**Background**
A rental firm places ice cream machines in shopping centres, cinemas and indoor events, and moves them often. It needs an unattended soft-serve vending machine that takes payment on a screen and hands out ice cream in a paper cup. The machines get rough handling, and untrained staff clean them. 200 are needed a year.

**Goals**
- Serve 70 g portions of one flavour, each within 40 s of payment.
- Hold at least 80 cups, and mix for at least 250 portions.
- Keep the stored mix at 5 °C or below.
- Stir stiff ice cream that loads the stirring shaft with 32 N m.
- Let staff take out every moving part that touches ice cream from the front, without tools.
- Let no ice cream run out when the power fails.
- Let customers look inside.

**Constraints**
- At most 1,050 mm wide, 950 mm deep and 2,000 mm high over everything, so that it passes the sites' doorways.
- At most 300 kg empty. Two people roll it into place. It must not tip while it is open for service.
- Indoor sites at 5 to 32 °C, with level hard floors.
- 230 V single phase, 2,000 W, from a 16 A socket through a C19 lead.
- Cups: 7 oz paper, 85 mm over the rim, 62 mm at the base, 58 mm high, 6 g, nesting at 7 mm.
- The firm's own 21.5 inch touch computer, upright: 5.5 kg, 12 V, 36 W, VESA 100.
- Nothing that closes the serving opening may press a hand with more than 50 N. Drives within reach must stop when the machine is opened.
- Vending machine safety to IEC 60335-2-75; food-grade materials wherever mix or ice cream touches.
- The maker is a sheet-metal and catering-equipment shop. It has no injection moulding, and its tumbler takes pieces up to 300 mm long.

The designer's answer:

## What the brief loads

The heaviest duty is stirring: 32 N m. The freezer (about 48 kg) and 22 kg of mix load the frame with 690 N. A customer may lean on the cup holder; I take 50 N. Door, glass and screen come to about 43 kg and hang out in front during service.

100 cups make a stack of 58 + 99 × 7 = 751 mm, so cups and freezer have to stand side by side.

## Where everything stands

The freezer lies on a shelf at 848 mm, with its hopper on top. The nozzle's tip is 856 mm up, behind the top of the serving hatch. The cups stand to the left. Half the freezer (216 mm) and half the cup separator (68 mm) make 284 mm, so the cup travels 286 mm. The 29 kg condensing unit and the electrical box sit on the base.

| Choice | Taken | Rejected, and why |
|---|---|---|
| Moving the cup | slide and lift, 286 × 250 mm | Swinging arm: at 180 mm radius the cup bulges 71 mm forward, plus 43 mm for its rim. The door's back is only 70 mm ahead. |
| Releasing a cup | four turning scrolls | Sliding blades: they let the cup fall by its own 0.06 N, too little for one that sticks. |
| Feeding mix | gravity | Pump and low tank: one more pump and hose to wash. |
| Closing the hatch | shutter that drops to open | Inward flap: 180 mm long, and the cup's rim is 68 mm behind the face. |

## Freezing and stirring

The cylinder is 101.6 × 1.5 mm dairy tube in stainless steel 304, with about 2 litres inside. Refrigerant winds round it through a jacket with a gap of 4.35 mm, guided by a 4 mm wire spiral. The same condensing unit cools a coil round the hopper; a pressure regulator keeps that coil at -2 °C while the cylinder boils at -20 °C.

Acetal scrapers hinge on the beater, and the ice cream presses their leading edges to the wall. An auger feeds the outlet. A 36 mm piston in the acetal head opens and shuts it, sealed by two silicone rings.

## What each drive needs and gives

| Axis | Needs | Gives |
|---|---|---|
| Beater, 187 rpm | 32 N m | 5.1 N m × 7.5 × 0.85 = 32.5 N m |
| Draw piston, 25 mm | about 200 N, mostly ring friction | 2 mm lead: 2π × 0.25 × 0.3 / 0.002 = 236 N |
| Transfer | 2.9 kg × 2 m/s² + 5 N = 11 N | 26 N, which asks 0.17 N m of a 0.55 N m stepper |
| Lift | 1 kg, 10 N | 60 N, at 0.15 N m on an 8 mm lead |
| Separator | 6 N × 0.3 × 16 mm = 0.03 N m | 0.5 N m |
| Shutter | 0.26 kg, 3 N, plus guides | 0.28 / 0.0165 = 17 N |

The gripper's 1 N m worm motor only centres the cup. Two 15 mm rails, 100 mm apart, carry the lift column. A 50 N hand on the cup holder's front edge, 215 mm ahead of the beam, pulls or pushes each rail with 108 N.

The same hand could push the lift down while the hatch is open, and catch another hand under it: without power, only the motor's detent and the nut's friction resist. With the lift's own 10 N it turns the screw with 60 × 0.008 / 2π = 0.08 N m at most. A spring brake under the lift motor holds 0.4 N m without power.

## Catching a falling cup

The raised pedestal stands 46 mm under the chute. The cup is 58 mm high, so it stands before it has left the chute. The jaws then close round it.

## Frame and door

The frame is 30 × 30 × 1.5 mm tube. If one 847 mm rail took the whole freezer at its middle, 690 × 0.847 / 4 = 146 N m would give about 100 MPa, against a yield of 235 MPa.

The door is a folded box in two skins, with the screen bolted across their seam. A back plate closes the right strip against twisting. A slotted stay stops the door at 115°.

## Materials and processes at 200 a year

This volume suits laser, press brake and machining. Formed plastics need only simple tools.

| Pieces | Material | Process and what it asks |
|---|---|---|
| Skins, base, inner walls | steel DC01, 1.5 to 3 mm | laser, fold, weld, powder-coat; open flanges |
| Frame | steel S235 tube | saw, weld; square cuts |
| Cylinder, hopper, beater | stainless steel 304 | laser, turn, press, weld; coved corners, polished seams |
| Head, piston, nozzle, scrapers | food-grade acetal | mill, turn, saw |
| Beam, column, lift block | aluminium 6061-T6 | mill from bar, anodise |
| Window and hatch bezels | red ABS | rout from sheet, screw from behind |
| Screen housing | red ABS | vacuum-form; 3° draft |
| Refrigerant lines | copper | bend, braze |
| Electrical box | galvanised sheet | laser, fold |

Blanks over 300 mm don't fit the tumbler, so their edges are brushed.

Bought: motors, gearbox, rails, belts, seals, condensing unit, supplies, sensors, locks, castors and feet.

## Power, cables and safety

One supply gives 24 V for the small drives, another 12 V for the screen; the beater runs on 230 V. Looms leave the electrical box through grommets, and most climb behind the liner. One free loop feeds the carriage, a short one goes on from there to the gripper, and a third crosses to the door near its hinges. A hose takes what passes the beater's seal to the drip tray.

A safety relay lets carrier and separator run only with door and hatch shut. The lift's brake is fed from the same output, so it closes when either opens.

A key that stays turned would leave both hands free to reach in during washing. So with the door open, beater and draw valve run only while one hand holds the key switch against its spring and the other the keypad's leftmost button, some 400 mm away. The controller stops both as soon as either is let go; should it fail, the relay cuts them 2 s after the key. A guard on the door covers the freezer's head above the hatch.

## Building and servicing it

1. Weld and coat the frame with its skins; fit castors and feet.
2. Slide in the condensing unit and electrical box from behind.
3. Screw in the liner, slide the finished freezer onto the shelf, braze its lines.
4. Bolt in the carrier, built on the bench, then the cup magazine.
5. Hang the door and close the rear panel.

For washing, a thumb screw frees the piston and four hand nuts free the head. The beater then pulls out forwards, with its seal and scrapers. A new stack of cups goes in sideways behind a snap-off cover.

## Check against the brief

| Target | Verdict |
|---|---|
| 70 g within 40 s | To be tested: the moves take about 14 s, which leaves 26 s to draw |
| 80 cups | Met: 100 |
| Mix for 250 portions | Met: 20 l × 1.1 / 0.07 = 314 |
| Mix at 5 °C or below, room at 32 °C | To be tested, and in a 5 °C room too: if low condensing pressure starves the capillaries there, the condenser's fan needs a pressure control |
| 32 N m | To be tested: 32.5 N m on paper, if the gearbox reaches 85 percent; if not, a slower 10:1 gearbox must replace it |
| Washing without tools | Met: one thumb screw and four hand nuts |
| Shut at power failure | To be tested: 25 mm at 20 mm/s takes 1.3 s, and about 40 J of the 120 J buffer |
| View inside | Met: lit window |
| Size | Met: 950 × 855 × 1,811 mm |
| 300 kg | Met: 260 kg, estimated |
| Rolling | Met: counting on three of the four castors, 260 / 3 = 87 kg each, rated 120 kg. Jolts on the way are still to be worked out for the frame and the freezer's fixings |
| No tipping | Met with the front feet screwed down: about the line from the left foot to the left rear castor, the open door's 43 kg × 0.63 m = 27 kg m stands against 217 × 0.25 = 54 kg m |
| 2,000 W | To be tested: 1,000 + 750 + 146 = 1,896 W |
| C19 lead | Met: C20 inlet |
| Firm's screen | Met: VESA 100 |
| 50 N at the hatch | To be tested: the motor's current limit should hold it near 28 N |
| Drives stop when opened | Partly missed: carrier, separator and shutter stop at once, but draw valve and beater only after 2 s, so that the valve can shut. For washing, these two run only while one hand holds the key and the other a keypad button, which ties staff to the machine meanwhile |
| IEC 60335-2-75, food contact | To be tested |

Trade-offs and open points:
- The beater has almost no spare continuous torque, so its measured current stops it on overload. At full load it also puts 32 × 19.6 = 627 W of heat into the ice cream, so the rate of serving in a rush is unproven. Before release, the condensing unit's capacity at -20 °C must be set against this heat and that of freezing the portions.
- The hopper has no agitator; its cooling relies on the wall coil alone. If the test finds mix above 5 °C, an agitator must be added.
- Cups run out long before the mix.
- A 50 N hand on the cup holder's front edge brings its steel to about 190 MPa, close to yield. That is too near: the pedestal, still 3 mm in the model, must become 4 mm, for 190 × (3/4)² = 107 MPa.
- Transfer and lift have no encoders, and find home on sensors.

I don't accept that the door can be opened while draw valve and beater still run. Before release, a lock must hold it until both have stopped. Still to be worked out are how hard the lock must hold, how staff ask for the door from outside, since the keypad is behind it, and how it opens when the power is out. The model doesn't have this lock.

design.py (build123d, millimetres) builds the pieces and their assembly, and ends with product, the parts list, where each made piece names the folder of its shop programs. Its other words: bodies: what moves as one, the first standing still; joins: how the copies of a body hold; joints: a tree, each at 0 in the pose drawn; stops: copies that meet at the end of a range; loops: pins that close a linkage; couples: gears, screws, belts and cables; cables: drawn only; order: each copy with the way it comes from, and how far; show: about six seconds of the product at work; carries: the load of its use; yearly: how many are made in a year; spec: the ratings, loads, sizes and flows of such a product; drives: what moves each axis; tools: tool points with their payload. Part 1 of 7:

FILE: design.py
"""Soft-serve vending robot: cabinet, door, freezer, cup carrier, cup magazine and electrics."""
import math

from build123d import *


X, Y, Z = Vector(1, 0, 0), Vector(0, 1, 0), Vector(0, 0, 1)
WAYS = {"+X": X, "-X": -X, "+Y": Y, "-Y": -Y, "+Z": Z, "-Z": -Z}
UP = (Align.CENTER, Align.CENTER, Align.MIN)
DOWN = (Align.CENTER, Align.CENTER, Align.MAX)
CUT = Mode.SUBTRACT
PITCH = {3: 0.5, 4: 0.7, 5: 0.8, 6: 1.0, 8: 1.25, 10: 1.5, 12: 1.75}
CLEAR = {2.9: 3.2, 3: 3.4, 4: 4.5, 4.2: 4.6, 5: 5.5, 6: 6.6, 8: 9}
PILOT = {2.9: 2.3, 4.2: 3.3}  # for tapping screws
CLINCH = {5: 6.4, 6: 8.7}  # holes for clinch nuts


def at(point, way=Z, x_dir=None):
    """A place whose z points along way."""
    return Plane(origin=point, x_dir=x_dir or (Y if abs(way.X) > 0.9 else X), z_dir=way).location


def seats(way, xs, ys, zs):
    """A grid of screw seats; the heads look along way."""
    xs, ys, zs = (v if isinstance(v, (list, tuple)) else [v] for v in (xs, ys, zs))
    return [at((x, y, z), way) for x in xs for y in ys for z in zs]


def pm(half, middle=0):
    return (middle - half, middle + half)


def row(middle, pitch, count):
    return [middle + pitch * (i - (count - 1) / 2) for i in range(count)]


def moved(frame, places):
    return [frame * place for place in places]


def sunk(places, depth):
    return [place * Pos(0, 0, -depth) for place in places]


def behind(places, depth):
    """The seats of nuts on the far side of a stack."""
    return [place * Rot(180, 0, 0) for place in sunk(places, depth)]


# ---- Catalogue units
# Castor
CASTOR_D = 80  # wheel diameter
CASTOR_W = 30  # tread width
CASTOR_H = 108  # total height, floor to plate top
CASTOR_PL = 100  # plate length
CASTOR_PW = 85  # plate width
CASTOR_PT = 3  # plate thickness
CASTOR_HX = 80  # bolt holes apart, along the plate's length
CASTOR_HY = 60  # bolt holes apart, along its width
CASTOR_HOLE = 9  # bolt hole
CASTOR_OFF = 36  # axle behind the swivel axis
CASTOR_HUB = 40  # hub length, between the fork's legs
CASTOR_AXLE = 10  # axle bolt
CASTOR_T = 2.5  # fork sheet thickness
CASTOR_RACE = 64  # diameter of the swivel bearing
CASTOR_RH = 10  # height of the swivel bearing

# Levelling foot
LEVELLER_M = 12  # thread diameter, M
LEVELLER_PITCH = 1.75  # thread pitch
LEVELLER_STUD = 100  # length of thread above the hexagon
LEVELLER_D = 80  # base diameter
LEVELLER_H = 28  # height from the floor to the hexagon's top
LEVELLER_RIM = 5.2  # height of the base's rim
LEVELLER_AF = 17  # hexagon for the spanner, across flats
LEVELLER_HEX = 7  # height of the hexagon
LEVELLER_BALL = 16  # ball diameter

# Worm gear motor
DC_BOX_L = 46  # gearbox length
DC_BOX_W = 32  # gearbox width
DC_BOX_H = 25  # gearbox height
DC_END = 14.5  # from the shaft to the gearbox's far end
DC_MOTOR = 24.4  # motor diameter
DC_MOTOR_L = 31  # motor length
DC_SHAFT = 6  # output shaft's diameter
DC_OUT = 14  # shaft beyond the mounting face
DC_FLAT = 5.5  # shaft across its flat
DC_FLAT_L = 11  # length of the flat
DC_BACK = 0  # shaft beyond the other side (0 = one shaft end)
DC_BOSS = 10  # diameter of the bush round the shaft
DC_BOSS_H = 0.8  # height of that bush
DC_HX = 33  # fixing holes, along the gearbox
DC_HY = 18  # fixing holes, across
DC_SCREW = 3  # fixing thread, metric coarse
DC_DEEP = 5  # depth of the thread

# Stepper motor
NEMA_S = 42.3  # side of the square flange
NEMA_L = 48  # body length behind the flange's face
NEMA_P = 31  # pitch of the four screw holes
NEMA_HOLE = 3  # screw hole: thread's diameter (NEMA 8 to 17, tapped) or through hole (23, 34)
NEMA_DEEP = 4.5  # depth of the screw hole
NEMA_PILOT = 22  # centring boss's diameter
NEMA_PH = 2  # centring boss's height
NEMA_D = 5  # shaft diameter
NEMA_SL = 24  # shaft's length from the flange's face
NEMA_FLAT = 4.5  # from the flat, or the keyway's floor, to the shaft's far side; equal to D if round
NEMA_CUT = 5  # width of the flat or keyway
NEMA_CL = 15  # length of the flat or keyway from the shaft's end
NEMA_FRONT = 8  # front end cap's thickness
NEMA_REAR = 9  # rear end cap's thickness
NEMA_CH = 4.5  # chamfer of the four corners
NEMA_HEAD = 0  # room cut in the corners for screw heads, radius; 0 if the holes are tapped
NEMA_WIRE = 1.2  # lead's outer diameter

# Mains inlet, IEC 60320 C20, with a breaker switch
IEC_W = 62  # overall width
IEC_H = 66  # overall height
IEC_CORE = 40  # width of the flange without its screw lugs
IEC_T = 3  # flange thickness
IEC_CUT_W = 36  # cut-out width
IEC_CUT_H = 60  # cut-out height
IEC_CUT_R = 2  # largest corner radius of the cut-out
IEC_SCREWS = [-26, 26]  # screws from the middle, along x
IEC_SCREW = 3.4  # screw hole, countersunk for M3
IEC_INLET_Y = -14  # middle of the inlet from the middle of the cut-out
IEC_SWITCH_Y = 14  # middle of the switch
IEC_TILT = 9  # the rocker's tilt to either side
IEC_BEHIND = 24  # depth of the body behind the panel's outside
IEC_TAB = 6.3  # tab width, 0.8 thick
IEC_TAB_L = 8  # tab length

# 24 V supply
DRIVE_SUPPLY_L = 215  # length
DRIVE_SUPPLY_W = 115  # width
DRIVE_SUPPLY_H = 30  # height
DRIVE_SUPPLY_HOLES = [[-75.0, -25.0], [-75.0, 25.0], [75.0, -25.0], [75.0, 25.0]]  # threaded holes in the base, x and y
DRIVE_SUPPLY_THREAD = 4  # their thread
DRIVE_SUPPLY_SCREW_IN = 4  # how deep a screw may enter the base
DRIVE_SUPPLY_ENDS = 9  # screw terminals
DRIVE_SUPPLY_PITCH = 9.5  # terminals, centre to centre
DRIVE_SUPPLY_STEP = 17  # length of the terminals' end
DRIVE_SUPPLY_VENTS = [23, 12]  # ventilation holes along and across
DRIVE_SUPPLY_VENT_X = -8.5  # middle of the ventilation holes
DRIVE_SUPPLY_FAN = []  # fan diameter; none if it cools by itself

# 12 V supply
SCREEN_SUPPLY_L = 129  # length
SCREEN_SUPPLY_W = 97  # width
SCREEN_SUPPLY_H = 30  # height
SCREEN_SUPPLY_HOLES = [[-52.5, -38.5], [-52.5, 38.5], [52.5, -38.5], [52.5, 38.5]]  # threaded holes in the base, x and y
SCREEN_SUPPLY_THREAD = 3  # their thread
SCREEN_SUPPLY_SCREW_IN = 2  # how deep a screw may enter the base
SCREEN_SUPPLY_ENDS = 7  # screw terminals
SCREEN_SUPPLY_PITCH = 9.5  # terminals, centre to centre
SCREEN_SUPPLY_STEP = 17  # length of the terminals' end
SCREEN_SUPPLY_VENTS = [12, 10]  # ventilation holes along and across
SCREEN_SUPPLY_VENT_X = -8.5  # middle of the ventilation holes
SCREEN_SUPPLY_FAN = []  # fan diameter; none if it cools by itself

# ---- Cabinet: origin on the floor under the door's left front corner
WIDTH, DEPTH, HEIGHT = 910, 800, 1800
SKIRT = 70  # lower edge of the skins
SKIN, PLATE, SKIN_R = 1.5, 3, 2  # the two usual sheet thicknesses; inner radius of the long folds
DOOR_DEPTH, FRONT = 40, 45  # the cabinet begins behind the door's gasket
AXIS_X, AXIS_Y = 426, 110  # nozzle, cup and hatch lie on one line
TUBE, TUBE_WALL = 30, 1.5  # frame tube
SKIN_PLAY = 1  # behind the front flanges, so that sides and roof go over the welded frame
INSIDE_X = (SKIN + TUBE, WIDTH - SKIN - TUBE)
INSIDE_Y = (FRONT + SKIN + SKIN_PLAY + TUBE, DEPTH - SKIN - TUBE)
POST_X = (SKIN + TUBE / 2, WIDTH - SKIN - TUBE / 2)
POST_Y = (FRONT + SKIN + SKIN_PLAY + TUBE / 2, DEPTH - SKIN - TUBE / 2)
PAD = 10  # over each castor
CASTORS = seats(Z, pm(330, WIDTH / 2), (175, 670), CASTOR_H)
CASTOR_BOLTS = seats(-Z, pm(CASTOR_HX / 2), pm(CASTOR_HY / 2), -CASTOR_PT)
FLOOR = CASTOR_H + PAD + PLATE  # top of the base pan
FEET, FOOT_PAD = seats(Z, pm(195, WIDTH / 2), 110, FLOOR - PLATE), 12  # screwed down on site, they keep it from tipping with the door open
CEILING = HEIGHT - SKIN
SLEEVE_D = 12  # tapped sleeves take the bolts in the frame's tubes
SHELF_Y, SHELF_Z, SHELF_T = (160, 500), 848, 2
LINER_X, LINER_Y, LINER_Z = (34, 712), (48, 289.5), (400, 845)
RAIL_Z = (LINER_Z[0] + TUBE / 2, SHELF_Z - SHELF_T - TUBE / 2, CEILING - TUBE / 2)
LINER_RAIL_Y = LINER_Y[1] + TUBE / 2
UPRIGHT_X = (65, 535)
WALL_Y, CHEEK_X = 175, 712  # the walls beside the freezer
MAGAZINE_WALL_X = (INSIDE_X[0], 205)
LINER_SCREW_X = row(WIDTH / 2 - 80, 270, 3)
LINER_SCREWS = seats(-Y, LINER_SCREW_X, LINER_Y[1] - SKIN, RAIL_Z[:2])
REAR_Z = (FLOOR + 4, CEILING - TUBE - 4)
REAR_SCREW_Z = row(950, 500, 4)
REAR_SCREWS = seats(Y, POST_X, DEPTH + SKIN, REAR_SCREW_Z)
VENT, VENT_PITCH = 8, 14  # slots too narrow for a finger
CENTRE_POST = (420, SHELF_Y[1] - TUBE / 2)  # under the freezer; the looms are tied to it
LINER_GROMMET = at((240, LINER_Y[1], 455), Y)
GROMMET_HOLE, SEAM_HOLE, SMALL_HOLE, HOSE_HOLE = 30, 16, 8, 13
HOSE_D, HOSE_GROMMET = 8, at((496, LINER_Y[1], 470), Y)  # what passes the beater's seal runs to the drip tray
DRIP_TRAY, TRAY_X = ((440, 120), 30, 20, 8), 300  # size, height, corner, edge
TRAY_PINS = seats(Z, pm(DRIP_TRAY[0][0] / 2 + 5, TRAY_X), AXIS_Y, LINER_Z[0] + SKIN) + seats(Z, pm(90, TRAY_X), AXIS_Y + DRIP_TRAY[0][1] / 2 + 4.6, LINER_Z[0] + SKIN)  # pushed home, it stands under the nozzle; the lift's brake passes beside the rear pins when the carrier goes in
FRAME_EARTH, DOOR_EARTH, REAR_EARTH = at((420, 690, FLOOR)), at((590, 2 * SKIN, 490), Y), at((420, DEPTH, 280), -Y)
SENSOR_L, SENSOR_NUT = 30, 4  # M8 x 1 barrels
CUP_SENSORS = [at((LINER_X[0] + 16, AXIS_Y, 745), X), at((LINER_X[1] - 16, AXIS_Y, 745), -X)]
DOOR_SWITCH = at((728, DOOR_DEPTH + 2, 1400), -Y)
SERVICE_SWITCH, SERVICE_HOLE = at((680, WALL_Y - SKIN / 2, 1250), -Y), 22.3  # its key, held against a spring, lets the freezer be washed with the door open

# ---- Door, in the cabinet's coordinates
DOOR_PLAY = 1.5  # between the upper bush's flange and its hinge plate
SEAM, DOOR_Z, LIP, TIE_W = 729, (SKIRT + 1, HEIGHT - 1 - DOOR_PLAY), 20, 40
PIVOT, HINGE_T, DOOR_SWING = (12, 26), 5, 115
LUG, STAY_W, STAY_T, STAY_PIN = (DOOR_DEPTH - 2 * SKIN, 45, 12), 24, 5, 8  # a slotted stay checks the door before it levers on its hinges
STAY_PINS = [at((x, y, DOOR_Z[1] - SKIN - LUG[1]), -Z) for x, y in ((336, DOOR_DEPTH / 2), (370, INSIDE_Y[0] + LUG[0] / 2))]  # on the door, on the frame
STAY_WAY = STAY_PINS[1].position - STAY_PINS[0].position
STAY_L = ((Pos(*PIVOT) * Rot(0, 0, -DOOR_SWING) * Pos(*PIVOT).inverse() * STAY_PINS[0]).position - STAY_PINS[1].position).length  # between its pins, with the door open
HINGE_BOLTS = seats(Z, (50, 90), POST_Y[0], HEIGHT + HINGE_T)
RIB_Z = (300, 1480)
BORDER, BEZEL_T, BEZEL_R, BEZEL_PILOT = 20, 10, 38, 8.3
WINDOW, WINDOW_AT = (646, 232), (359, 1078)
HATCH, HATCH_AT = (185, 220), (AXIS_X, 792)
PANE, PANE_T, PANE_GASKET = (WINDOW[0] - 28, WINDOW[1] - 28), 5, 2
CLIP_H, PANE_SEAT = 9.5, 1.6  # the clips squeeze the gasket by a fifth
CLIP_X, CLIP_Z = row(WINDOW_AT[0], 165, 4), pm(WINDOW[1] / 2 - 7, WINDOW_AT[1])
WINDOW_SCREWS = [*[at((x, SKIN + CLIP_H, z), Y, way) for x in CLIP_X for z, way in zip(CLIP_Z, (-X, X))],
                 *[at((x, SKIN + CLIP_H, WINDOW_AT[1]), Y, way) for x, way in zip(pm(WINDOW[0] / 2 - 7, WINDOW_AT[0]), (Z, -Z))]]
HATCH_SCREWS = seats(Y, pm(45, AXIS_X), SKIN, pm(HATCH[1] / 2 - BORDER / 2, HATCH_AT[1]))
SCREEN, SCREEN_DEPTH, SCREEN_R = (345, 565), 50, 35
SCREEN_AT = at((777.5, 0, 1477.5), -Y)
GLASS, GLASS_T, PICTURE = (306, 523), 3, (268, 476)  # 21.5 inch
FORMED_WALL, FORM_DRAFT, BACK_T = 3, 3, 4
VESA_SCREWS = seats(-Z, pm(50), pm(50), 0)  # VESA 100
SCREEN_SCREWS = seats(-Z, (-130, 80), pm(220), -SKIN)
SCREEN_CABLE = at((20, -170, -SKIN), -Z)
SHUTTER_W, SHUTTER_Y, SHUTTER_Z, EDGE_H = 200, (6, 10), (558, 763), 9
SHUTTER_RANGE = (-75, 115)
FRAME_Y = 2 * SKIN  # a second sheet round the hatch carries the shutter
GUIDE_L, GUIDE_H, GUIDE_Z, GUIDE_HOLES = 414, 9.8, 685, (-180, -60, 180)
GUIDES = [at((AXIS_X + s * (SHUTTER_W / 2 + 8), FRAME_Y, GUIDE_Z), s * Z, s * X) for s in (1, -1)]
GUIDE_STUDS = [guide * place for guide in GUIDES for place in seats(Y, 0, 0, GUIDE_HOLES)]
BUFFER_D = 10
BUFFERS = seats(Y, AXIS_X, FRAME_Y, (SHUTTER_Z[0] + SHUTTER_RANGE[0] - BUFFER_D / 2, SHUTTER_Z[1] + EDGE_H + SHUTTER_RANGE[1] + BUFFER_D / 2))
RACK_MODULE, PINION_TEETH, RACK_X, RACK_BACK, RACK_W = 1.5, 22, 513.5, 13.5, 12
PINION_R = RACK_MODULE * PINION_TEETH / 2
PINION_Z, BRACKET_Y = 680, 30
RACK_L = SHUTTER_Z[1] - SHUTTER_Z[0]
RACK_HOLES = row(RACK_L / 2, 80, 3)
RACK_AT = Pos(RACK_X, SHUTTER_Y[1], SHUTTER_Z[0])
RACK_SCREWS = seats(-Y, -8, SHUTTER_Y[0] - SHUTTER_Y[1], RACK_HOLES)
SHUTTER_MOTOR = at((RACK_X + PINION_R, BRACKET_Y + 1, PINION_Z), -Y, -X)
BRACKET_STUDS = seats(Y, 634, FRAME_Y, pm(14, PINION_Z))
SHUTTER_SENSORS = seats(-Y, RACK_X - 9, SHUTTER_Y[1] + RACK_W + 2, pm(13, PINION_Z))  # the rack uncovers the lower one when shut, the upper one when open
HATCH_SWITCH, MAGNET, MAGNET_HOLE = SHUTTER_SENSORS[1] * Pos(0, 26, 0), (6, 8), 5.95  # a magnet, pressed into the rack and covered by the shutter, stands before the switch when the hatch is shut
RACK_MAGNET = at((HATCH_SWITCH.position.X - RACK_X, 0, HATCH_SWITCH.position.Z - SHUTTER_Z[0] - SHUTTER_RANGE[1]), -Y)
APRON_X, APRON_Y, APRON_Z = (222, 680), (76, SHELF_Y[0] - 3), (858, 912, 935)  # the guard between hatch and freezer head swings away with the door
APRON_STUDS = seats(Y, row(sum(APRON_X) / 2, 135, 3), FRAME_Y, APRON_Z[2] - 10)
LOCKS = seats(X, WIDTH, DOOR_DEPTH / 2, (480, 1450))  # on the door's right edge
LOCK_L, LEVER_L, HOOK_T, KEEPER_D = 35, 70, 3, 8
KEEPERS = [at((INSIDE_X[1], POST_Y[0], lock.position.Z), -X) for lock in LOCKS]

# ---- Freezer: origin in the mouth of the cylinder
FREEZER = Pos(AXIS_X, SHELF_Y[0], 930)
CASE_HALF, CASE_Z, CASE_FLANGE, CASE_FOOT = 213, (SHELF_Z - FREEZER.position.Z, 376.5), 25, 35
BULKHEAD_Y, BULKHEAD_TOP = 280, 90
CYLINDER_D, CYLINDER_WALL, CYLINDER_L = 101.6, 1.5, 262  # 2 litres
END_Y, END_COVE, BOSS_D, BOSS_Y = 267, 4, 50, 297  # the cylinder's end: its face, and the boss that holds the rear bush
JACKET_D, JACKET_WALL, JACKET_Y, RING_T = 114.3, 2, (25, 210), 4
PORT_Y, SPIRAL_D, SPIRAL_PITCH, SPIRAL_TURNS = (40, 200), 4, 27, 5
FEED_Y, FEED_D, FEED_NECK, FEED_BORE, FEED_SEAT = 234, 32, 20, 16, 28
HOPPER, HOPPER_Y, HOPPER_Z, HOPPER_R = (380, 234), 143, (120, 390), 10  # 20 litres stand 225 deep
FLOOR_FALL, FLOOR_LAND, FLOOR_COVE, FLOOR_RIM = 2, 18, 6, HOPPER_Z[0] + 22  # the floor falls 2 degrees to a flat land round the feed
FOAM, WALL_FOAM, SHELL_D = 20, 10, 140
PIPE_D, LIQUID_D, PIPE_WALL, PIPE_R = 9.5, 6.35, 0.8, 24  # refrigeration tube 3/8 and 1/4 inch
COIL_Z, COIL_TURNS, COIL_R, STUB_Y = (160, 350), 4, HOPPER_R + SKIN + PIPE_D / 2, 320  # round the walls, up to the top of the mix
HEADER_X, INLET_X, FITTING = 150, -120, 10


def on_floor(x, y):
    """A seat on the hopper's sloping floor."""
    out, fall = Vector(x, y - FEED_Y, 0), math.tan(math.radians(FLOOR_FALL))
    return at((x, y, HOPPER_Z[0] + (out.length - FLOOR_LAND) * fall), Z - out.normalized() * fall)


FLOAT_AT, MIX_PROBE, FLOAT_SEAT = on_floor(-120, FEED_Y), on_floor(-90, 160), 1.2  # on washers of 1.5; the probe's tip stands in the middle of the mix
CYLINDER_PROBE = at((CYLINDER_D / 2, 11, 0), X)  # on the bare wall ahead of the jacket
LOOM_X, LOOM_Z = 180, 62  # cable ways through the freezer
PLATE_GROMMETS = [at((LOOM_X, 0, LOOM_Z), -Y), *seats(Y, pm(LOOM_X), BULKHEAD_Y + PLATE, LOOM_Z)]
FOOT_SCREWS = seats(-Z, pm(150), (22, BULKHEAD_Y + 20), CASE_Z[0] - SHELF_T)
COVER_SPOTS = [*[(15, z) for z in (-50, 30, 100, 180, 270)], (BULKHEAD_Y + 15, -50), (BULKHEAD_Y + 15, 60)]
LAPPED_SPOTS, DECK_SPOT = [(15, CASE_Z[1] - 11.5)], (BULKHEAD_Y + 12, CASE_Z[1] - 11.5)
COVER_SCREWS = [at((s * (CASE_HALF + SKIN), y, z), s * X) for s in (-1, 1) for y, z in COVER_SPOTS]
LAPPED_SCREWS = [at((s * (CASE_HALF + 2 * SKIN), y, z), s * X) for s in (-1, 1) for y, z in LAPPED_SPOTS]
DECK_SCREWS = [at((s * (CASE_HALF + 2 * SKIN), *DECK_SPOT), s * X) for s in (-1, 1)]
PILLAR_L, DRIVE_T = 57, 8
PILLARS = seats(Y, pm(100), BULKHEAD_Y + PLATE, pm(48))
DRIVE_Y = BULKHEAD_Y + PLATE + PILLAR_L
GEARBOX_AT = Pos(0, DRIVE_Y + DRIVE_T, 0)  # worm gearbox size 050: spigot 70, four M8 on 85, hollow shaft 25
GEARBOX_L, WORM_X, WORM_RATIO, GEARBOX_SPIGOT = 86, 50, 7.5, 70
GEARBOX_SCREWS = [Rot(0, 45 + 90 * i, 0) * at((85 / 2, -DRIVE_T, 0), -Y) for i in range(4)]
KEY, KEY_Y = (8, 7, 50), 43
HEXAGON, HEXAGON_Y = 17, (300, 322)
BEATER_FLOAT, SEAL_SET = 1.5, 1.5  # the beater slides back until its shoulder meets the coupling; the seal's lip is bent back when fitted
HELIX_R, HELIX_D, HELIX_Y, HELIX_TURNS = 41, 8, (44, 254), 0.75
PUSHER_Y, PUSHER_R, PUSHER_LEAD, FLIGHT_T = (5.3, 41.3), (30, 48.9), 72, 6  # a two-start auger presses the ice cream into the port
BEATER_RING_Y, BEATER_RING_T, SHAFT_D = (PUSHER_Y[1], 246), 5, 20
BEATER = at((0, 0, 0), Y)  # its pieces are turned about their own z
PIN_D, PIN_R, PIN_L, ARM_W = 8, 40, 95, 16  # each scraper hinges on a pin between two arms
BEATER_PINS = [Pos(0, 0, y) * Rot(0, 0, angle) * Pos(PIN_R, 0, 0) for y, angle in zip(row(144.5, 50, 3), (153, 37, 282))]  # between the helices
SCRAPER_L, SCRAPER_REACH, SCRAPER_LEAN = PIN_L - 2 * BEATER_RING_T - 1, 15, 60  # the edge leads, so the ice cream presses it to the wall
HEAD, HEAD_T, BARREL_W = (170, 128), 24, 56
HEAD_STUDS = seats(-Y, pm(60), 0, pm(48))
HEAD_SEAL, PISTON_RING, STEM_RING, AIR_RING, SLEEVE_RING = (106, 4), (27.2, 3.53), (29.74, 3.53), (18.7, 2.62), (24, 2.5)
HEAD_SWITCH = at((77, 0.2, -20), -Y)
HEAD_MAGNET, HEAD_MAGNET_HOLE = at((HEAD_SWITCH.position.X, 0, HEAD_SWITCH.position.Z), Y), 5.9  # pressed in flush outside the seal, south pole to the switch
PISTON_Y, PISTON_BORE, PISTON_FLOOR, STROKE = AXIS_Y - SHELF_Y[0], 36, -54, 25
SEAT_BORE, SEAT_Z, SEAT_BLEND = 33.4, -47, 10  # the lower ring passes the port untouched and seals in this seat under it
PISTON_GROOVES, PISTON_PIN_Z = (4.5, 40), 85  # both rings are squeezed by 12 percent
SLIDER_Y, SLIDER_Z, VALVE_SCREW_Y, VALVE_BLOCK_Z = (-40, -13), (78, 118), -28, 104
VALVE_RAIL = at((0, 0, 108.5), -Y, Z)
VALVE_SHELF = 146.5  # the carriage stops under the motor's bracket
VALVE_MOTOR = at((0, VALVE_SCREW_Y, VALVE_SHELF + PLATE), -Z)
VALVE_SCREW_L = 50  # it ends above the raised piston's shoulder
VALVE_BRACKET_SCREWS = seats(-Y, pm(32), -PLATE, (168, 188))
SLIDER_SCREWS = seats(-Y, pm(10), SLIDER_Y[0], pm(7.5, VALVE_BLOCK_Z))
VALVE_SENSOR = at((24, SLIDER_Y[1] + 2, 82), -Y)
VALVE_BLOCK = Pos(-170, BULKHEAD_Y + PLATE, -30)  # refrigerant valves
VALVE_BLOCK_SCREWS = seats(Y, pm(24), 25, -6)
FREEZER_EARTH = at((150, BULKHEAD_Y + PLATE, -45), Y)
FASCIA_Y, FASCIA_Z = -105, (75, 207)
FASCIA_SCREWS = seats(-Y, pm(150), -SKIN, FASCIA_Z[1] + 40)  # over the lamp; slots in its sides slide over the covers' screws
OVAL, OVAL_Z, OVAL_BAND, KEY_D = (290, 82), 131, 6, 14
KEYS = [(x, (OVAL[1] - OVAL_BAND) / 2 * math.sqrt(1 - (2 * x / (OVAL[0] - OVAL_BAND)) ** 2)) for x in row(0, 39, 7)]
LCD, LCD_DROP = (84, 46), 5
KEYPAD_AT = at((0, FASCIA_Y, OVAL_Z), -Y)
KEYPAD_STUDS = seats(-Z, pm(150), pm(35), -SKIN)
LAMP_L, LAMP_AT = 340, Pos(-38, FASCIA_Y + 20, FASCIA_Z[1])
LAMP_SCREWS, LAMP_GROMMET = seats(Z, pm(LAMP_L / 2 - 6), 0, 2), LAMP_AT * Pos(LAMP_L / 2 - 20, 30)

# ---- Carrier: origin under the cup
CARRIER = Pos(AXIS_X, AXIS_Y, 732)
TRAVEL, LIFT_RANGE, JAW_SWING = 286, (-190, 60), 25
CUP_RIM, CUP_TOP, CUP_BASE, CUP_H, CUP_BEAD, CUP_PITCH, CUPS = 42.5, 40, 31, 58, 3, 7, 100  # 7 oz paper cup
BLOCK_HALF, BLOCK_Y, BLOCK_H, SCREW_Y = 30, (93, 130), 30, 110
JAW_Y, JAW_MODULE, JAW_TEETH, JAW_T, PALM_T = 70, 2, 18, 6, 4
JAW_X, JAW_Z = JAW_MODULE * JAW_TEETH / 2, BLOCK_H + PALM_T + 1
JAW_SHOULDER = 8  # longer than the left jaw and its washer
JAW_STOP_R, JAW_STOP_ANGLE = 11.5, 120  # a screw's head in a slot of the left jaw ends the swing both ways
RAIL_H, BAR = 16, 8  # miniature rail 15 with its carriage; aluminium plate
COLUMN_HALF, COLUMN_Y, COLUMN_Z = 35, BLOCK_Y[1] + RAIL_H, (-232, 102)
BEAM_X, BEAM_Y, BELT_Z, BEAM_HALF = (-376, 124), COLUMN_Y + BAR + RAIL_H, -67, 70
LIFT_RAIL_L, CROSS_RAIL_L, VALVE_RAIL_L = 300, 360, 75
LIFT_RAIL = at((0, COLUMN_Y, -50), -Y, Z)
CROSS_RAIL_Z = pm(50, BELT_Z)
CROSS_RAILS = seats(-Y, -TRAVEL / 2, BEAM_Y, CROSS_RAIL_Z)
PULLEY_X, IDLER_X, PULLEY_TEETH, BELT_Y = 64, -346, 20, BEAM_Y - 10.5
TRANSFER_MOTOR = at((PULLEY_X, BEAM_Y + BAR, BELT_Z), -Y)
LIFT_MOTOR = at((0, SCREW_Y, COLUMN_Z[0] - BAR))
LIFT_BRAKE = (38, 34)  # diameter and length, under the motor; its spring holds the screw without power
GRIPPER_MOTOR = at((JAW_X, JAW_Y, BLOCK_H))
STOP_D, STOP_L, STOP_HOLE = 8, 30, 7.97
DATUM_D, DATUM_L, DATUM_HOLE = 4, 10, 3.97  # each transfer rail is laid on two dowels
TRANSFER_STOPS = seats(-Y, (-TRAVEL - COLUMN_HALF - STOP_D / 2, COLUMN_HALF + STOP_D / 2), BEAM_Y + BAR, BELT_Z - 25)
LIFT_STOPS = seats(-Y, 22, COLUMN_Y + BAR, (LIFT_RANGE[0] - STOP_D / 2, BLOCK_H + LIFT_RANGE[1] + STOP_D / 2))
COUNTERBORE = 3.5
COLUMN_SCREWS = [s for z in CROSS_RAIL_Z for s in seats(-Y, pm(10), COLUMN_Y + COUNTERBORE, pm(12.5, z))]
BLOCK_SCREWS = seats(-Y, pm(12.5), BLOCK_Y[0], pm(10, BLOCK_H / 2))
CLAMP_SCREWS = seats(-Y, pm(22), COLUMN_Y, BELT_Z - 13)
FOOT_PLATE_SCREWS = seats(-Z, pm(25), COLUMN_Y + BAR / 2, COLUMN_Z[0] - BAR)
TOP_PLATE_SCREWS = seats(Z, pm(12), COLUMN_Y + BAR / 2, COLUMN_Z[1] + BAR - 4.5)
PALM_SCREWS = seats(Z, pm(22), SCREW_Y, BLOCK_H + PALM_T)
PEDESTAL_SCREWS = seats(-Z, pm(22), SCREW_Y, -PLATE)
BEAM_BOLTS = seats(-Y, [x - AXIS_X for x in UPRIGHT_X], BEAM_Y, pm(60, BELT_Z))
TRANSFER_SENSOR = at((-TRAVEL, COLUMN_Y + BAR + 2, BELT_Z + 25), -Y)
LIFT_SENSOR = at((-25, BLOCK_Y[1] + 2, LIFT_RANGE[0] + 20), -Y)
STEPPER_HOLES = seats(Z, pm(NEMA_P / 2), pm(NEMA_P / 2), 0)  # NEMA 17
WORM_MOTOR_HOLES = seats(Z, pm(DC_HX / 2, DC_END - DC_BOX_L / 2), pm(DC_HY / 2), 0)
NUT_HOLES = [Rot(0, 0, 45 + 90 * i) * Pos(8, 0, 0) for i in range(4)]  # Tr8 flange nut
RAIL_15 = dict(width=15, height=10, pitch=40, top=RAIL_H, gap=4, block=(42, 32), holes=(20, 25), deep=4)
RAIL_12 = dict(width=12, height=8, pitch=25, top=13, gap=3, block=(35, 27), holes=(15, 20), deep=3.5)
RAIL_DOWELS = seats(-Y, pm(160, -TRAVEL / 2), BEAM_Y + BAR, [z - (RAIL_15["width"] + DATUM_D) / 2 for z in CROSS_RAIL_Z])

# ---- Cup magazine: origin in the middle of the lowest cup's rim, on the scrolls
MAGAZINE = Pos(AXIS_X - TRAVEL, AXIS_Y, 930)
SCROLL_R, SCROLL_ROOT, SCROLL_H, SCROLL_LEAD, SCROLL_GROOVE, JOURNAL = 16, 13.5, 9, 10, 5, 8
SCROLLS = [Rot(0, 0, 90 * i) * Pos(40, 40, 0) for i in range(4)]
SEPARATOR_Z, SEPARATOR_HALF, SCROLL_TEETH = (-34, 11), 68, 36  # inner faces of its plates
SEPARATOR_MOTOR = at((0, 63, SEPARATOR_Z[0] - PLATE), Z, -Y)  # the belt has six teeth in mesh on it and on the rear scrolls
CHUTE_D, CHUTE_WALL, CHUTE_L = 91, 1.5, 55  # guides the falling cup until it stands on the raised pedestal
SPACERS = seats(Z, pm(60), pm(15), SEPARATOR_Z[0])
SEPARATOR_SCREWS = seats(-Y, pm(52), WALL_Y - AXIS_Y - PLATE, 38)
FLAG_AT = Pos(7.5, 7.5, 0)  # a screw's head on one scroll counts its turns
SEPARATOR_SENSOR = SCROLLS[1] * FLAG_AT * at((0, 0, 3.5), -Z)
WALL_GROMMET = at(((MAGAZINE * SEPARATOR_SENSOR).position.X, WALL_Y, 995), -Y)
CUP_TUBE_D, CUP_TUBE_L, TUBE_CLIP_T, TUBE_CLIP_Z = 96, 720, 12, (280, 660)
CUP_TUBE_WALL, TUBE_ARC, COVER_ARC = 3, 210, 148  # the front snaps off, and a whole stack goes in sideways
TUBE_CLIP_SCREWS = seats(Y, pm(30), WALL_Y - AXIS_Y + SKIN, 0)

# ---- Condensing unit and electrical box on the base pan
UNIT_AT, UNIT, COMPRESSOR_Y = Pos(660, 522, FLOOR), (420, 400, 330), 62
UNIT_BOLTS = seats(Z, pm(195), pm(180), 2)
UNIT_FAN = Pos(0, 100 - UNIT[1] / 2, UNIT[2] / 2 + 10)
LIQUID_STUB, SUCTION_STUB, RISER_Y = Vector(-197, UNIT[1] / 2, 80), Vector(197, UNIT[1] / 2, 140), 762
HOOD_X, HOOD_Y, HOOD_TOP = pm(UNIT[0] / 2 + 4, UNIT_AT.position.X), (UNIT_AT.position.Y - UNIT[1] / 2 + 8, DEPTH - 2), FLOOR + UNIT[2] + 3  # inside; it leads the warm air to the rear vents
HOOD_GROMMET, COIL_HALF = at((HOOD_X[0] - SKIN, UNIT_AT.position.Y + COMPRESSOR_Y + 104, FLOOR + 175), -X), UNIT[0] / 2 - 40
BOX_AT, BOX = Pos(215, 542, FLOOR), (340, 466, 110)
GEAR_PLATE, GEAR_Z = (300, 390), 17
BOX_SCREWS = seats(Z, pm(130), pm(GEAR_PLATE[1] / 2 + 12), 2 * SKIN)
LID_SCREWS = seats(Z, pm(BOX[0] / 2 - 10), pm(180), BOX[2] + SKIN)
BOX_GROMMETS = [*seats(X, BOX[0] / 2, (-150, -90.5, -23.5, 70), 70), at((20, -BOX[1] / 2, 70), -Y)]
INLET_AT = at((60, BOX[1] / 2, 58), Y, -X)
INLET_SCREWS = seats(Z, IEC_SCREWS, 0, IEC_T)
SUPPLY_24_AT, SUPPLY_12_AT = Pos(-88, -78, GEAR_Z) * Rot(0, 0, -90), Pos(-95, 115, GEAR_Z) * Rot(0, 0, 90)
SUPPLY_24_SCREWS, SUPPLY_12_SCREWS = ([at((x, y, -SKIN), -Z) for x, y in spots] for spots in (DRIVE_SUPPLY_HOLES, SCREEN_SUPPLY_HOLES))
FILTER_AT, FILTER_SCREWS = Pos(55, 50, GEAR_Z), seats(Z, pm(38), 0, 1)
DIN_AT, DIN_L, DIN_SCREWS = Pos(57, 140, GEAR_Z), 176, seats(Z, pm(80), 0, 1)
DIN_W, SLIM_W = 36, 12
DIN_DEVICES = moved(DIN_AT, seats(Z, [*row(0, DIN_W + 1, 4), *pm(81)], 0, 7.5))
BUFFER_MODULE_AT = Pos(126, 50, GEAR_Z) * Rot(0, 0, 90)
EARTH_BAR_AT, EARTH_WAYS = Pos(55, 87, GEAR_Z), row(0, 7, 8)
GEAR_SCREWS = [*moved(DIN_AT, DIN_SCREWS), *[place * screw for place in (FILTER_AT, BUFFER_MODULE_AT, EARTH_BAR_AT) for screw in FILTER_SCREWS]]
BOARD, BOARD_T, STANDOFF_H = (160, 180), 1.6, 10
BOARD_AT = Pos(60, -90, GEAR_Z - SKIN + STANDOFF_H)
BOARD_SCREWS = seats(Z, pm(BOARD[0] / 2 - 5), row(0, BOARD[1] / 2 - 5, 3), BOARD_T)
BOX_EARTHS = seats(Z, -15, (62, 38), GEAR_Z)  # the inlet's earth has a stud to itself
PLUG_H, PLUG_PITCH = 7, 15
PLUGS = {  # sockets on the board, by what they feed
    **{name: ((66, 48)[i % 2], -72 + PLUG_PITCH * (i // 2)) for i, name in enumerate((
        "lift motor", "gripper motor", "transfer motor", "lift sensor", "transfer sensor", "left cup sensor", "right cup sensor", "valve motor", "keypad", "lamp", "valve sensor", "head switch", "cylinder probe",
        "separator motor", "separator sensor", "float switch", "hopper probe", "hopper valve", "cylinder valve", "buffer"))},
    **{name: (x, -80) for name, x in zip(("shutter motor", "open sensor", "shut sensor", "screen data"), row(-38, PLUG_PITCH, 4))},
    "power": (-58, 78), "stop relay": (-30, 78), "beater coil": (0, 80), "compressor coil": (16, 80), "beater current": (32, 80),
}

# Clips that hold the looms
LOOM_H, LOOP_H, LOOM_D = 18.5, 12, 20  # from the wall to the loom's middle; bore
LOOP_Y, LOOP_Z, DOOR_LOOM = LINER_Y[1] - SKIN - LOOP_H, 515, (75, 440, 700)  # the door's loom rises, runs across, and rises again
LOOM_CLIPS = [*[at((CENTRE_POST[0], CENTRE_POST[1] + s * TUBE / 2, z), s * Y, Z) for s in (-1, 1) for z in (330, 660)],
              at((CENTRE_POST[0], LINER_Y[1] + TUBE, RAIL_Z[0]), Y, Z), at((DOOR_LOOM[0], 115, LINER_Z[0]), -Z, Y),
              *seats(Y, (270, 510), SKIN, DOOR_LOOM[1]), *[at((x, SKIN, z), Y, Z) for x, z in ((DOOR_LOOM[0], 365), (DOOR_LOOM[2], 780), (DOOR_LOOM[2], 1150))]]
LOOP_CLIPS = [at((272, LINER_Y[1] - SKIN, LINER_GROMMET.position.Z), -Y), at((AXIS_X + 12, LOOP_Y - LOOP_H, LOOP_Z), Y)]

# Refrigerant lines, by their corners
OUTLET_PIPE = [(JACKET_D / 2 - JACKET_WALL, PORT_Y[1], 0), (HEADER_X, PORT_Y[1], 0), (HEADER_X, STUB_Y, 0)]
INLET_PIPE = [(JACKET_WALL - JACKET_D / 2, PORT_Y[0], 0), (INLET_X, PORT_Y[0], 0), (INLET_X, STUB_Y, 0)]
COIL_X, COIL_Y = HOPPER[0] / 2 + PIPE_D / 2, pm((HOPPER[1] + PIPE_D) / 2, HOPPER_Y)
COIL_PLAN = [(-HEADER_X, COIL_Y[1]), *[(COIL_X, COIL_Y[1]), (COIL_X, COIL_Y[0]), (-COIL_X, COIL_Y[0]), (-COIL_X, COIL_Y[1])] * COIL_TURNS, (HEADER_X, COIL_Y[1])]
COIL_RUN = [sum(map(math.dist, COIL_PLAN[:i], COIL_PLAN[1:])) for i in range(len(COIL_PLAN))]
HOPPER_COIL = [(-HEADER_X, STUB_Y, COIL_Z[1]), *[(x, y, COIL_Z[1] - (COIL_Z[1] - COIL_Z[0]) * run / COIL_RUN[-1]) for (x, y), run in zip(COIL_PLAN, COIL_RUN)], (HEADER_X, STUB_Y, COIL_Z[0])]  # it falls evenly
TEE_AT = Pos(HEADER_X, STUB_Y + FITTING, 0)
REGULATOR_AT, RISER_L = TEE_AT * Pos(0, 0, COIL_Z[0] / 2), COIL_Z[0] / 2 - 2 * FITTING  # it keeps the hopper's coil at -2 C while the cylinder boils at -20 C


def riser(stub, end):
    """From a socket of the condensing unit up the back and forward to the freezer."""
    start = UNIT_AT.position + stub - Y * 8
    return [tuple(start), (start.X, RISER_Y, start.Z), (start.X, RISER_Y, end.Z), (end.X, RISER_Y, end.Z), tuple(end)]


SUCTION_LINE = riser(SUCTION_STUB, (FREEZER * TEE_AT).position + Y * FITTING)
SUCTION_SLEEVE = [(*SUCTION_LINE[1][:2], HOOD_TOP + 6), *SUCTION_LINE[2:4], tuple(Vector(SUCTION_LINE[4]) + Y * 20)]
LIQUID_LINE = riser(LIQUID_STUB, (FREEZER * VALVE_BLOCK).position + Y * 32)


# ---- Features that many pieces share
def block(x, y, z, mode=Mode.ADD):
    with Locations((min(x), min(y), min(z))):
        Box(abs(x[1] - x[0]), abs(y[1] - y[0]), abs(z[1] - z[0]), align=Align.MIN, mode=mode)


def rod(places, d, length, mode=Mode.ADD):
    with Locations(*places):
        Cylinder(d / 2, length, align=UP, mode=mode)


def holes(places, d, depth=20):
    """Holes down from screw seats."""
    with Locations(*places):
        Cylinder(d / 2, depth, align=DOWN, mode=CUT)


def blind(places, d, depth):
    """Drilled holes that end in the drill's point."""
    holes(places, d, depth)
    with Locations(*sunk(places, depth)):
        Cone(0, d / 2, 0.3 * d, align=DOWN, mode=CUT)


def tapped(places, d, depth):
    """Blind threads, drilled three pitches deeper."""
    holes(places, d, depth)
    holes(places, round(d - PITCH[d], 1), depth + 3 * PITCH[d])


def countersunk(places, d):
    """Seats of ISO 10642 heads."""
    holes(places, CLEAR[d])
    with Locations(*places):
        Cone(0, 1.12 * d, 1.12 * d, align=DOWN, mode=CUT)


def rounded(size, r, middle=(0, 0)):
    with BuildSketch() as outline:
        with Locations(middle):
            RectangleRounded(*size, r)
    return outline.sketch


def grown(size, by):
    return (size[0] + 2 * by, size[1] + 2 * by)


def vents(middle, length, columns, rows):
    with BuildSketch() as slots:
        with Locations(middle), GridLocations(length + 12, VENT_PITCH, columns, rows):
            SlotOverall(length, VENT)
    return slots.sketch


def pierce(plane, sketch, depth=10):
    extrude(plane * sketch, depth, both=True, mode=CUT)


def sheet_section(points, t, r):
    """The section of a folded sheet, from the corners of its middle line."""
    with BuildSketch() as section:
        with BuildLine():
            FilletPolyline(*points, radius=r + t / 2)
        trace(line_width=t)
    return section.sketch


def folded(x, y, z, base, walls, t, r=None, lips={}, spans={}):
    """Sheet folded inside the box x, y, z. base names the face that stays flat, walls the flanges and their heights; lips return them inward."""
    r, box = r or t, {"X": x, "Y": y, "Z": z}
    face = lambda side: box[side[1]][side[0] == "+"]
    flat = {a: (box[a][0] + (r + t) * ("-" + a in walls), box[a][1] - (r + t) * ("+" + a in walls)) for a in box}
    flat[base[1]] = (face(base), face(base) + (t if base[0] == "-" else -t))
    with BuildPart() as sheet:
        block(*flat.values())
        for side, high in walls.items():
            along, = set(box) - {base[1], side[1]}
            (a, b), lip = spans.get(side, flat[along]), lips.get(side, 0)
            points = [(r + t + 1, t / 2), (t / 2, t / 2), *([(t / 2, high - t / 2), (lip, high - t / 2)] if lip else [(t / 2, high)])]
            corner = {base[1]: face(base), side[1]: face(side), along: a}
            plane = Plane(origin=[corner[k] for k in "XYZ"], x_dir=-WAYS[side], z_dir=WAYS[side].cross(WAYS[base]))
            extrude(plane * sheet_section(points, t, r), b - a, dir=WAYS["+" + along])
    return sheet.part


def turned(profile):
    """A body about z from its (radius, z) corners; a third number is the radius of the arc that leads to a corner."""
    with BuildPart() as body:
        with BuildSketch(Plane.XZ):
            with BuildLine():
                for start, end in zip(profile, [*profile[1:], profile[0]]):
                    if end[2:]:
                        RadiusArc(start[:2], end[:2], end[2])
                    else:
                        Line(start[:2], end)
            make_face()
        revolve(axis=Axis.Z)
    return body.part


def pipe(points, d, wall=PIPE_WALL, r=PIPE_R):
    with BuildPart() as tube:
        with BuildLine() as path:
            FilletPolyline(*points, radius=r)
        with BuildSketch(Plane(points[0], z_dir=Vector(points[1]) - Vector(points[0]))):
            Circle(d / 2)
            Circle(d / 2 - wall, mode=CUT)
        sweep(path=path.line)
    return tube.part


def coil(d, r, pitch, turns):
    with BuildPart() as wire:
        with BuildLine() as path:
            Helix(pitch, pitch * turns, r)
        with BuildSketch(Plane.XZ):
            with Locations((r, 0)):
                Circle(d / 2)
        sweep(path=path.line, is_frenet=True)
    return wire.part


def ring(outer, inner, length):
    with BuildPart() as body:
        Cylinder(outer / 2, length, align=UP)
        Cylinder(inner / 2, length, align=UP, mode=CUT)
    return body.part


def hexagon(across):
    with BuildSketch() as outline:
        RegularPolygon(across / 2, 6, major_radius=False)
    return outline.sketch


def tooth_gaps(module, teeth, angles, backlash):
    """The gaps of a 20 degree involute wheel, centred on the given angles."""
    r = module * teeth / 2
    base, root = r * math.cos(math.radians(20)), r - 1.25 * module
    involute = lambda radius: math.tan(a := math.acos(min(base / radius, 1))) - a
    half = lambda radius: (math.pi * module + 2 * backlash) / (4 * r) - involute(r) + involute(radius)
    spot = lambda radius, side: (radius * math.cos(half(radius)), side * radius * math.sin(half(radius)))
    radii = (base, r + 0.2 * module, r + 1.2 * module)
    with BuildSketch() as gap:
        with BuildLine():
            for side in (-1, 1):
                ThreePointArc(*[spot(radius, side) for radius in radii])
            Polyline(spot(base, -1), spot(root, -1), spot(root, 1), spot(base, 1))
            Line(spot(radii[-1], -1), spot(radii[-1], 1))
        make_face()
    return [gap.sketch.rotate(Axis.Z, angle) for angle in angles]


def drafted(size, height, r, edge, below=0):
    """A round-cornered boss with forming draft; below runs it on under z = 0."""
    lean = math.tan(math.radians(FORM_DRAFT))
    with BuildPart() as boss:
        extrude(Plane.XY.offset(-below) * rounded(grown(size, below * lean), r + below * lean), height + below, taper=FORM_DRAFT)
        fillet(boss.edges().group_by(Axis.Z)[-1], edge)
    return boss.part


def formed_room(size, height, r, edge, below=1):
    """The inside of a formed shell, which is the shape of its tool."""
    return drafted(grown(size, -FORMED_WALL), height - FORMED_WALL, r - FORMED_WALL, edge - FORMED_WALL, below)


def formed(*shape):
    with BuildPart() as shell:
        add(drafted(*shape))
        add(formed_room(*shape), mode=CUT)
    return shell.part


# ---- Cabinet
def frame_tube(length, drilled=(), d=0, depth=0):
    """Square tube along x, centred."""
    with BuildPart() as tube:
        with BuildSketch(Plane.YZ):
            RectangleRounded(TUBE, TUBE, 2 * TUBE_WALL)
            RectangleRounded(TUBE - 2 * TUBE_WALL, TUBE - 2 * TUBE_WALL, TUBE_WALL, mode=CUT)
        extrude(amount=length / 2, both=True)
        if drilled:
            holes(drilled, d, depth)
    return tube.part


POST_L, POST_Z = CEILING - FLOOR, (CEILING + FLOOR) / 2
CROSS_L, SIDE_L, CENTRE_L = INSIDE_X[1] - INSIDE_X[0], INSIDE_Y[1] - INSIDE_Y[0], RAIL_Z[1] - TUBE / 2 - FLOOR
UPRIGHT_L, UPRIGHT_Z = RAIL_Z[1] - RAIL_Z[0] - TUBE, (RAIL_Z[1] + RAIL_Z[0]) / 2

REAR_POST_HOLES = seats(Y, [z - POST_Z for z in REAR_SCREW_Z], TUBE / 2, 0)
HEAD_RAIL_HOLES = seats(Z, [bolt.position.X - WIDTH / 2 for bolt in HINGE_BOLTS], 0, TUBE / 2)
LINER_RAIL_HOLES = seats(-Y, [x - WIDTH / 2 for x in LINER_SCREW_X], -TUBE / 2, 0)
UPRIGHT_HOLES = seats(-Y, [(CARRIER * bolt).position.Z - UPRIGHT_Z for bolt in BEAM_BOLTS[:2]], -TUBE / 2, 0)


def make_front_post():
    return frame_tube(POST_L)


def make_rear_post():
    return frame_tube(POST_L, REAR_POST_HOLES, PILOT[4.2], 3)


def make_centre_post():
    return frame_tube(CENTRE_L)


def make_side_rail():
    return frame_tube(SIDE_L)


def make_cross_rail():
    return frame_tube(CROSS_L)


def make_head_rail():
    return frame_tube(CROSS_L, HEAD_RAIL_HOLES, SLEEVE_D + 0.2, TUBE)


def make_liner_rail():
    return frame_tube(CROSS_L, LINER_RAIL_HOLES, PILOT[4.2], 3)


def make_upright():
    return frame_tube(UPRIGHT_L, UPRIGHT_HOLES, SLEEVE_D + 0.2, TUBE)


FRAME_SLEEVE = [(0, -TUBE), (SLEEVE_D / 2 - 0.5, -TUBE), (SLEEVE_D / 2, 0.5 - TUBE), (SLEEVE_D / 2, -0.5), (SLEEVE_D / 2 - 0.5, 0), (0, 0)]


def make_frame_sleeve():
    with BuildPart() as sleeve:
        add(turned(FRAME_SLEEVE))
        tapped([Pos()], 6, 16)
    return sleeve.part


BETWEEN_SIDES = (TUBE + 0.5, WIDTH - TUBE - 0.5)


def make_base_pan():
    skirts = dict.fromkeys(("-X", "+X", "-Y", "+Y"), FLOOR - SKIRT)
    spans = {**dict.fromkeys(("-X", "+X"), (FRONT + 15, DEPTH - 15)), **dict.fromkeys(("-Y", "+Y"), (INSIDE_X[0] + PLATE, INSIDE_X[1] - PLATE))}
    with BuildPart() as pan:
        add(folded((SKIN, WIDTH - SKIN), (FRONT, DEPTH), (SKIRT, FLOOR), "+Z", skirts, PLATE, spans=spans))
        with BuildSketch(Plane.XY.offset(FLOOR)):  # ears under the corner posts
            with Locations(*[(x, y) for x in POST_X for y in (POST_Y[0] - 10, POST_Y[1] + 10)]):
                RectangleRounded(TUBE, 10, 2 * TUBE_WALL)
        extrude(amount=-PLATE)
        holes(moved(UNIT_AT, UNIT_BOLTS), CLEAR[6])
        holes(moved(BOX_AT, BOX_SCREWS), CLINCH[5])
        holes(sunk(FEET, -PLATE), LEVELLER_M + 2)
        holes([FRAME_EARTH], 4)
        pierce(Plane.XY.offset(FLOOR), vents((560, 225), 100, 2, 10))  # air for the condenser
    return pan.part


def make_castor_pad():
    with BuildPart() as pad:
        extrude(rounded((120, 100), 8), PAD)
        holes(CASTOR_BOLTS, 8)
    return pad.part


def make_foot_pad():
    with BuildPart() as pad:
        extrude(rounded((60, 60), 8), -FOOT_PAD)
        holes([Pos()], LEVELLER_M)
    return pad.part

def make_air_hood():
    high = HOOD_TOP + SKIN - FLOOR
    with BuildPart() as hood:
        add(folded((HOOD_X[0] - SKIN, HOOD_X[1] + SKIN), HOOD_Y, (FLOOR, HOOD_TOP + SKIN), "+Z", {"-X": high, "+X": high}, SKIN))
        block((0, WIDTH), (DEPTH - 22, DEPTH), (FLOOR, REAR_Z[0] + 6), CUT)  # the rear panel's flange passes
        holes([HOOD_GROMMET], GROMMET_HOLE, 3)
        with BuildSketch(Plane.XY.offset(HOOD_TOP)):  # the risers slide in from behind
            with Locations(*[(line[0][0], RISER_Y + 25) for line in (LIQUID_LINE, SUCTION_LINE)]):
                SlotCenterToCenter(50, 14, rotation=90)
        extrude(amount=SKIN, mode=CUT)
    return hood.part


def make_air_seal():
    with BuildPart() as seal:  # between hood and condenser
        block((0, HOOD_X[1] - UNIT_AT.position.X - COIL_HALF), (HOOD_Y[0], HOOD_Y[0] + FOAM), (FLOOR + 26, HOOD_TOP))
    return seal.part


def side_skin(x, base):
    return folded(x, (FRONT, DEPTH), (SKIRT, CEILING), base, {"-Y": TUBE, "+Y": TUBE}, SKIN, SKIN_R)


def make_left_side():
    with BuildPart() as side:
        add(side_skin((0, TUBE), "-X"))
        holes(REAR_SCREWS, CLEAR[4.2])
    return side.part
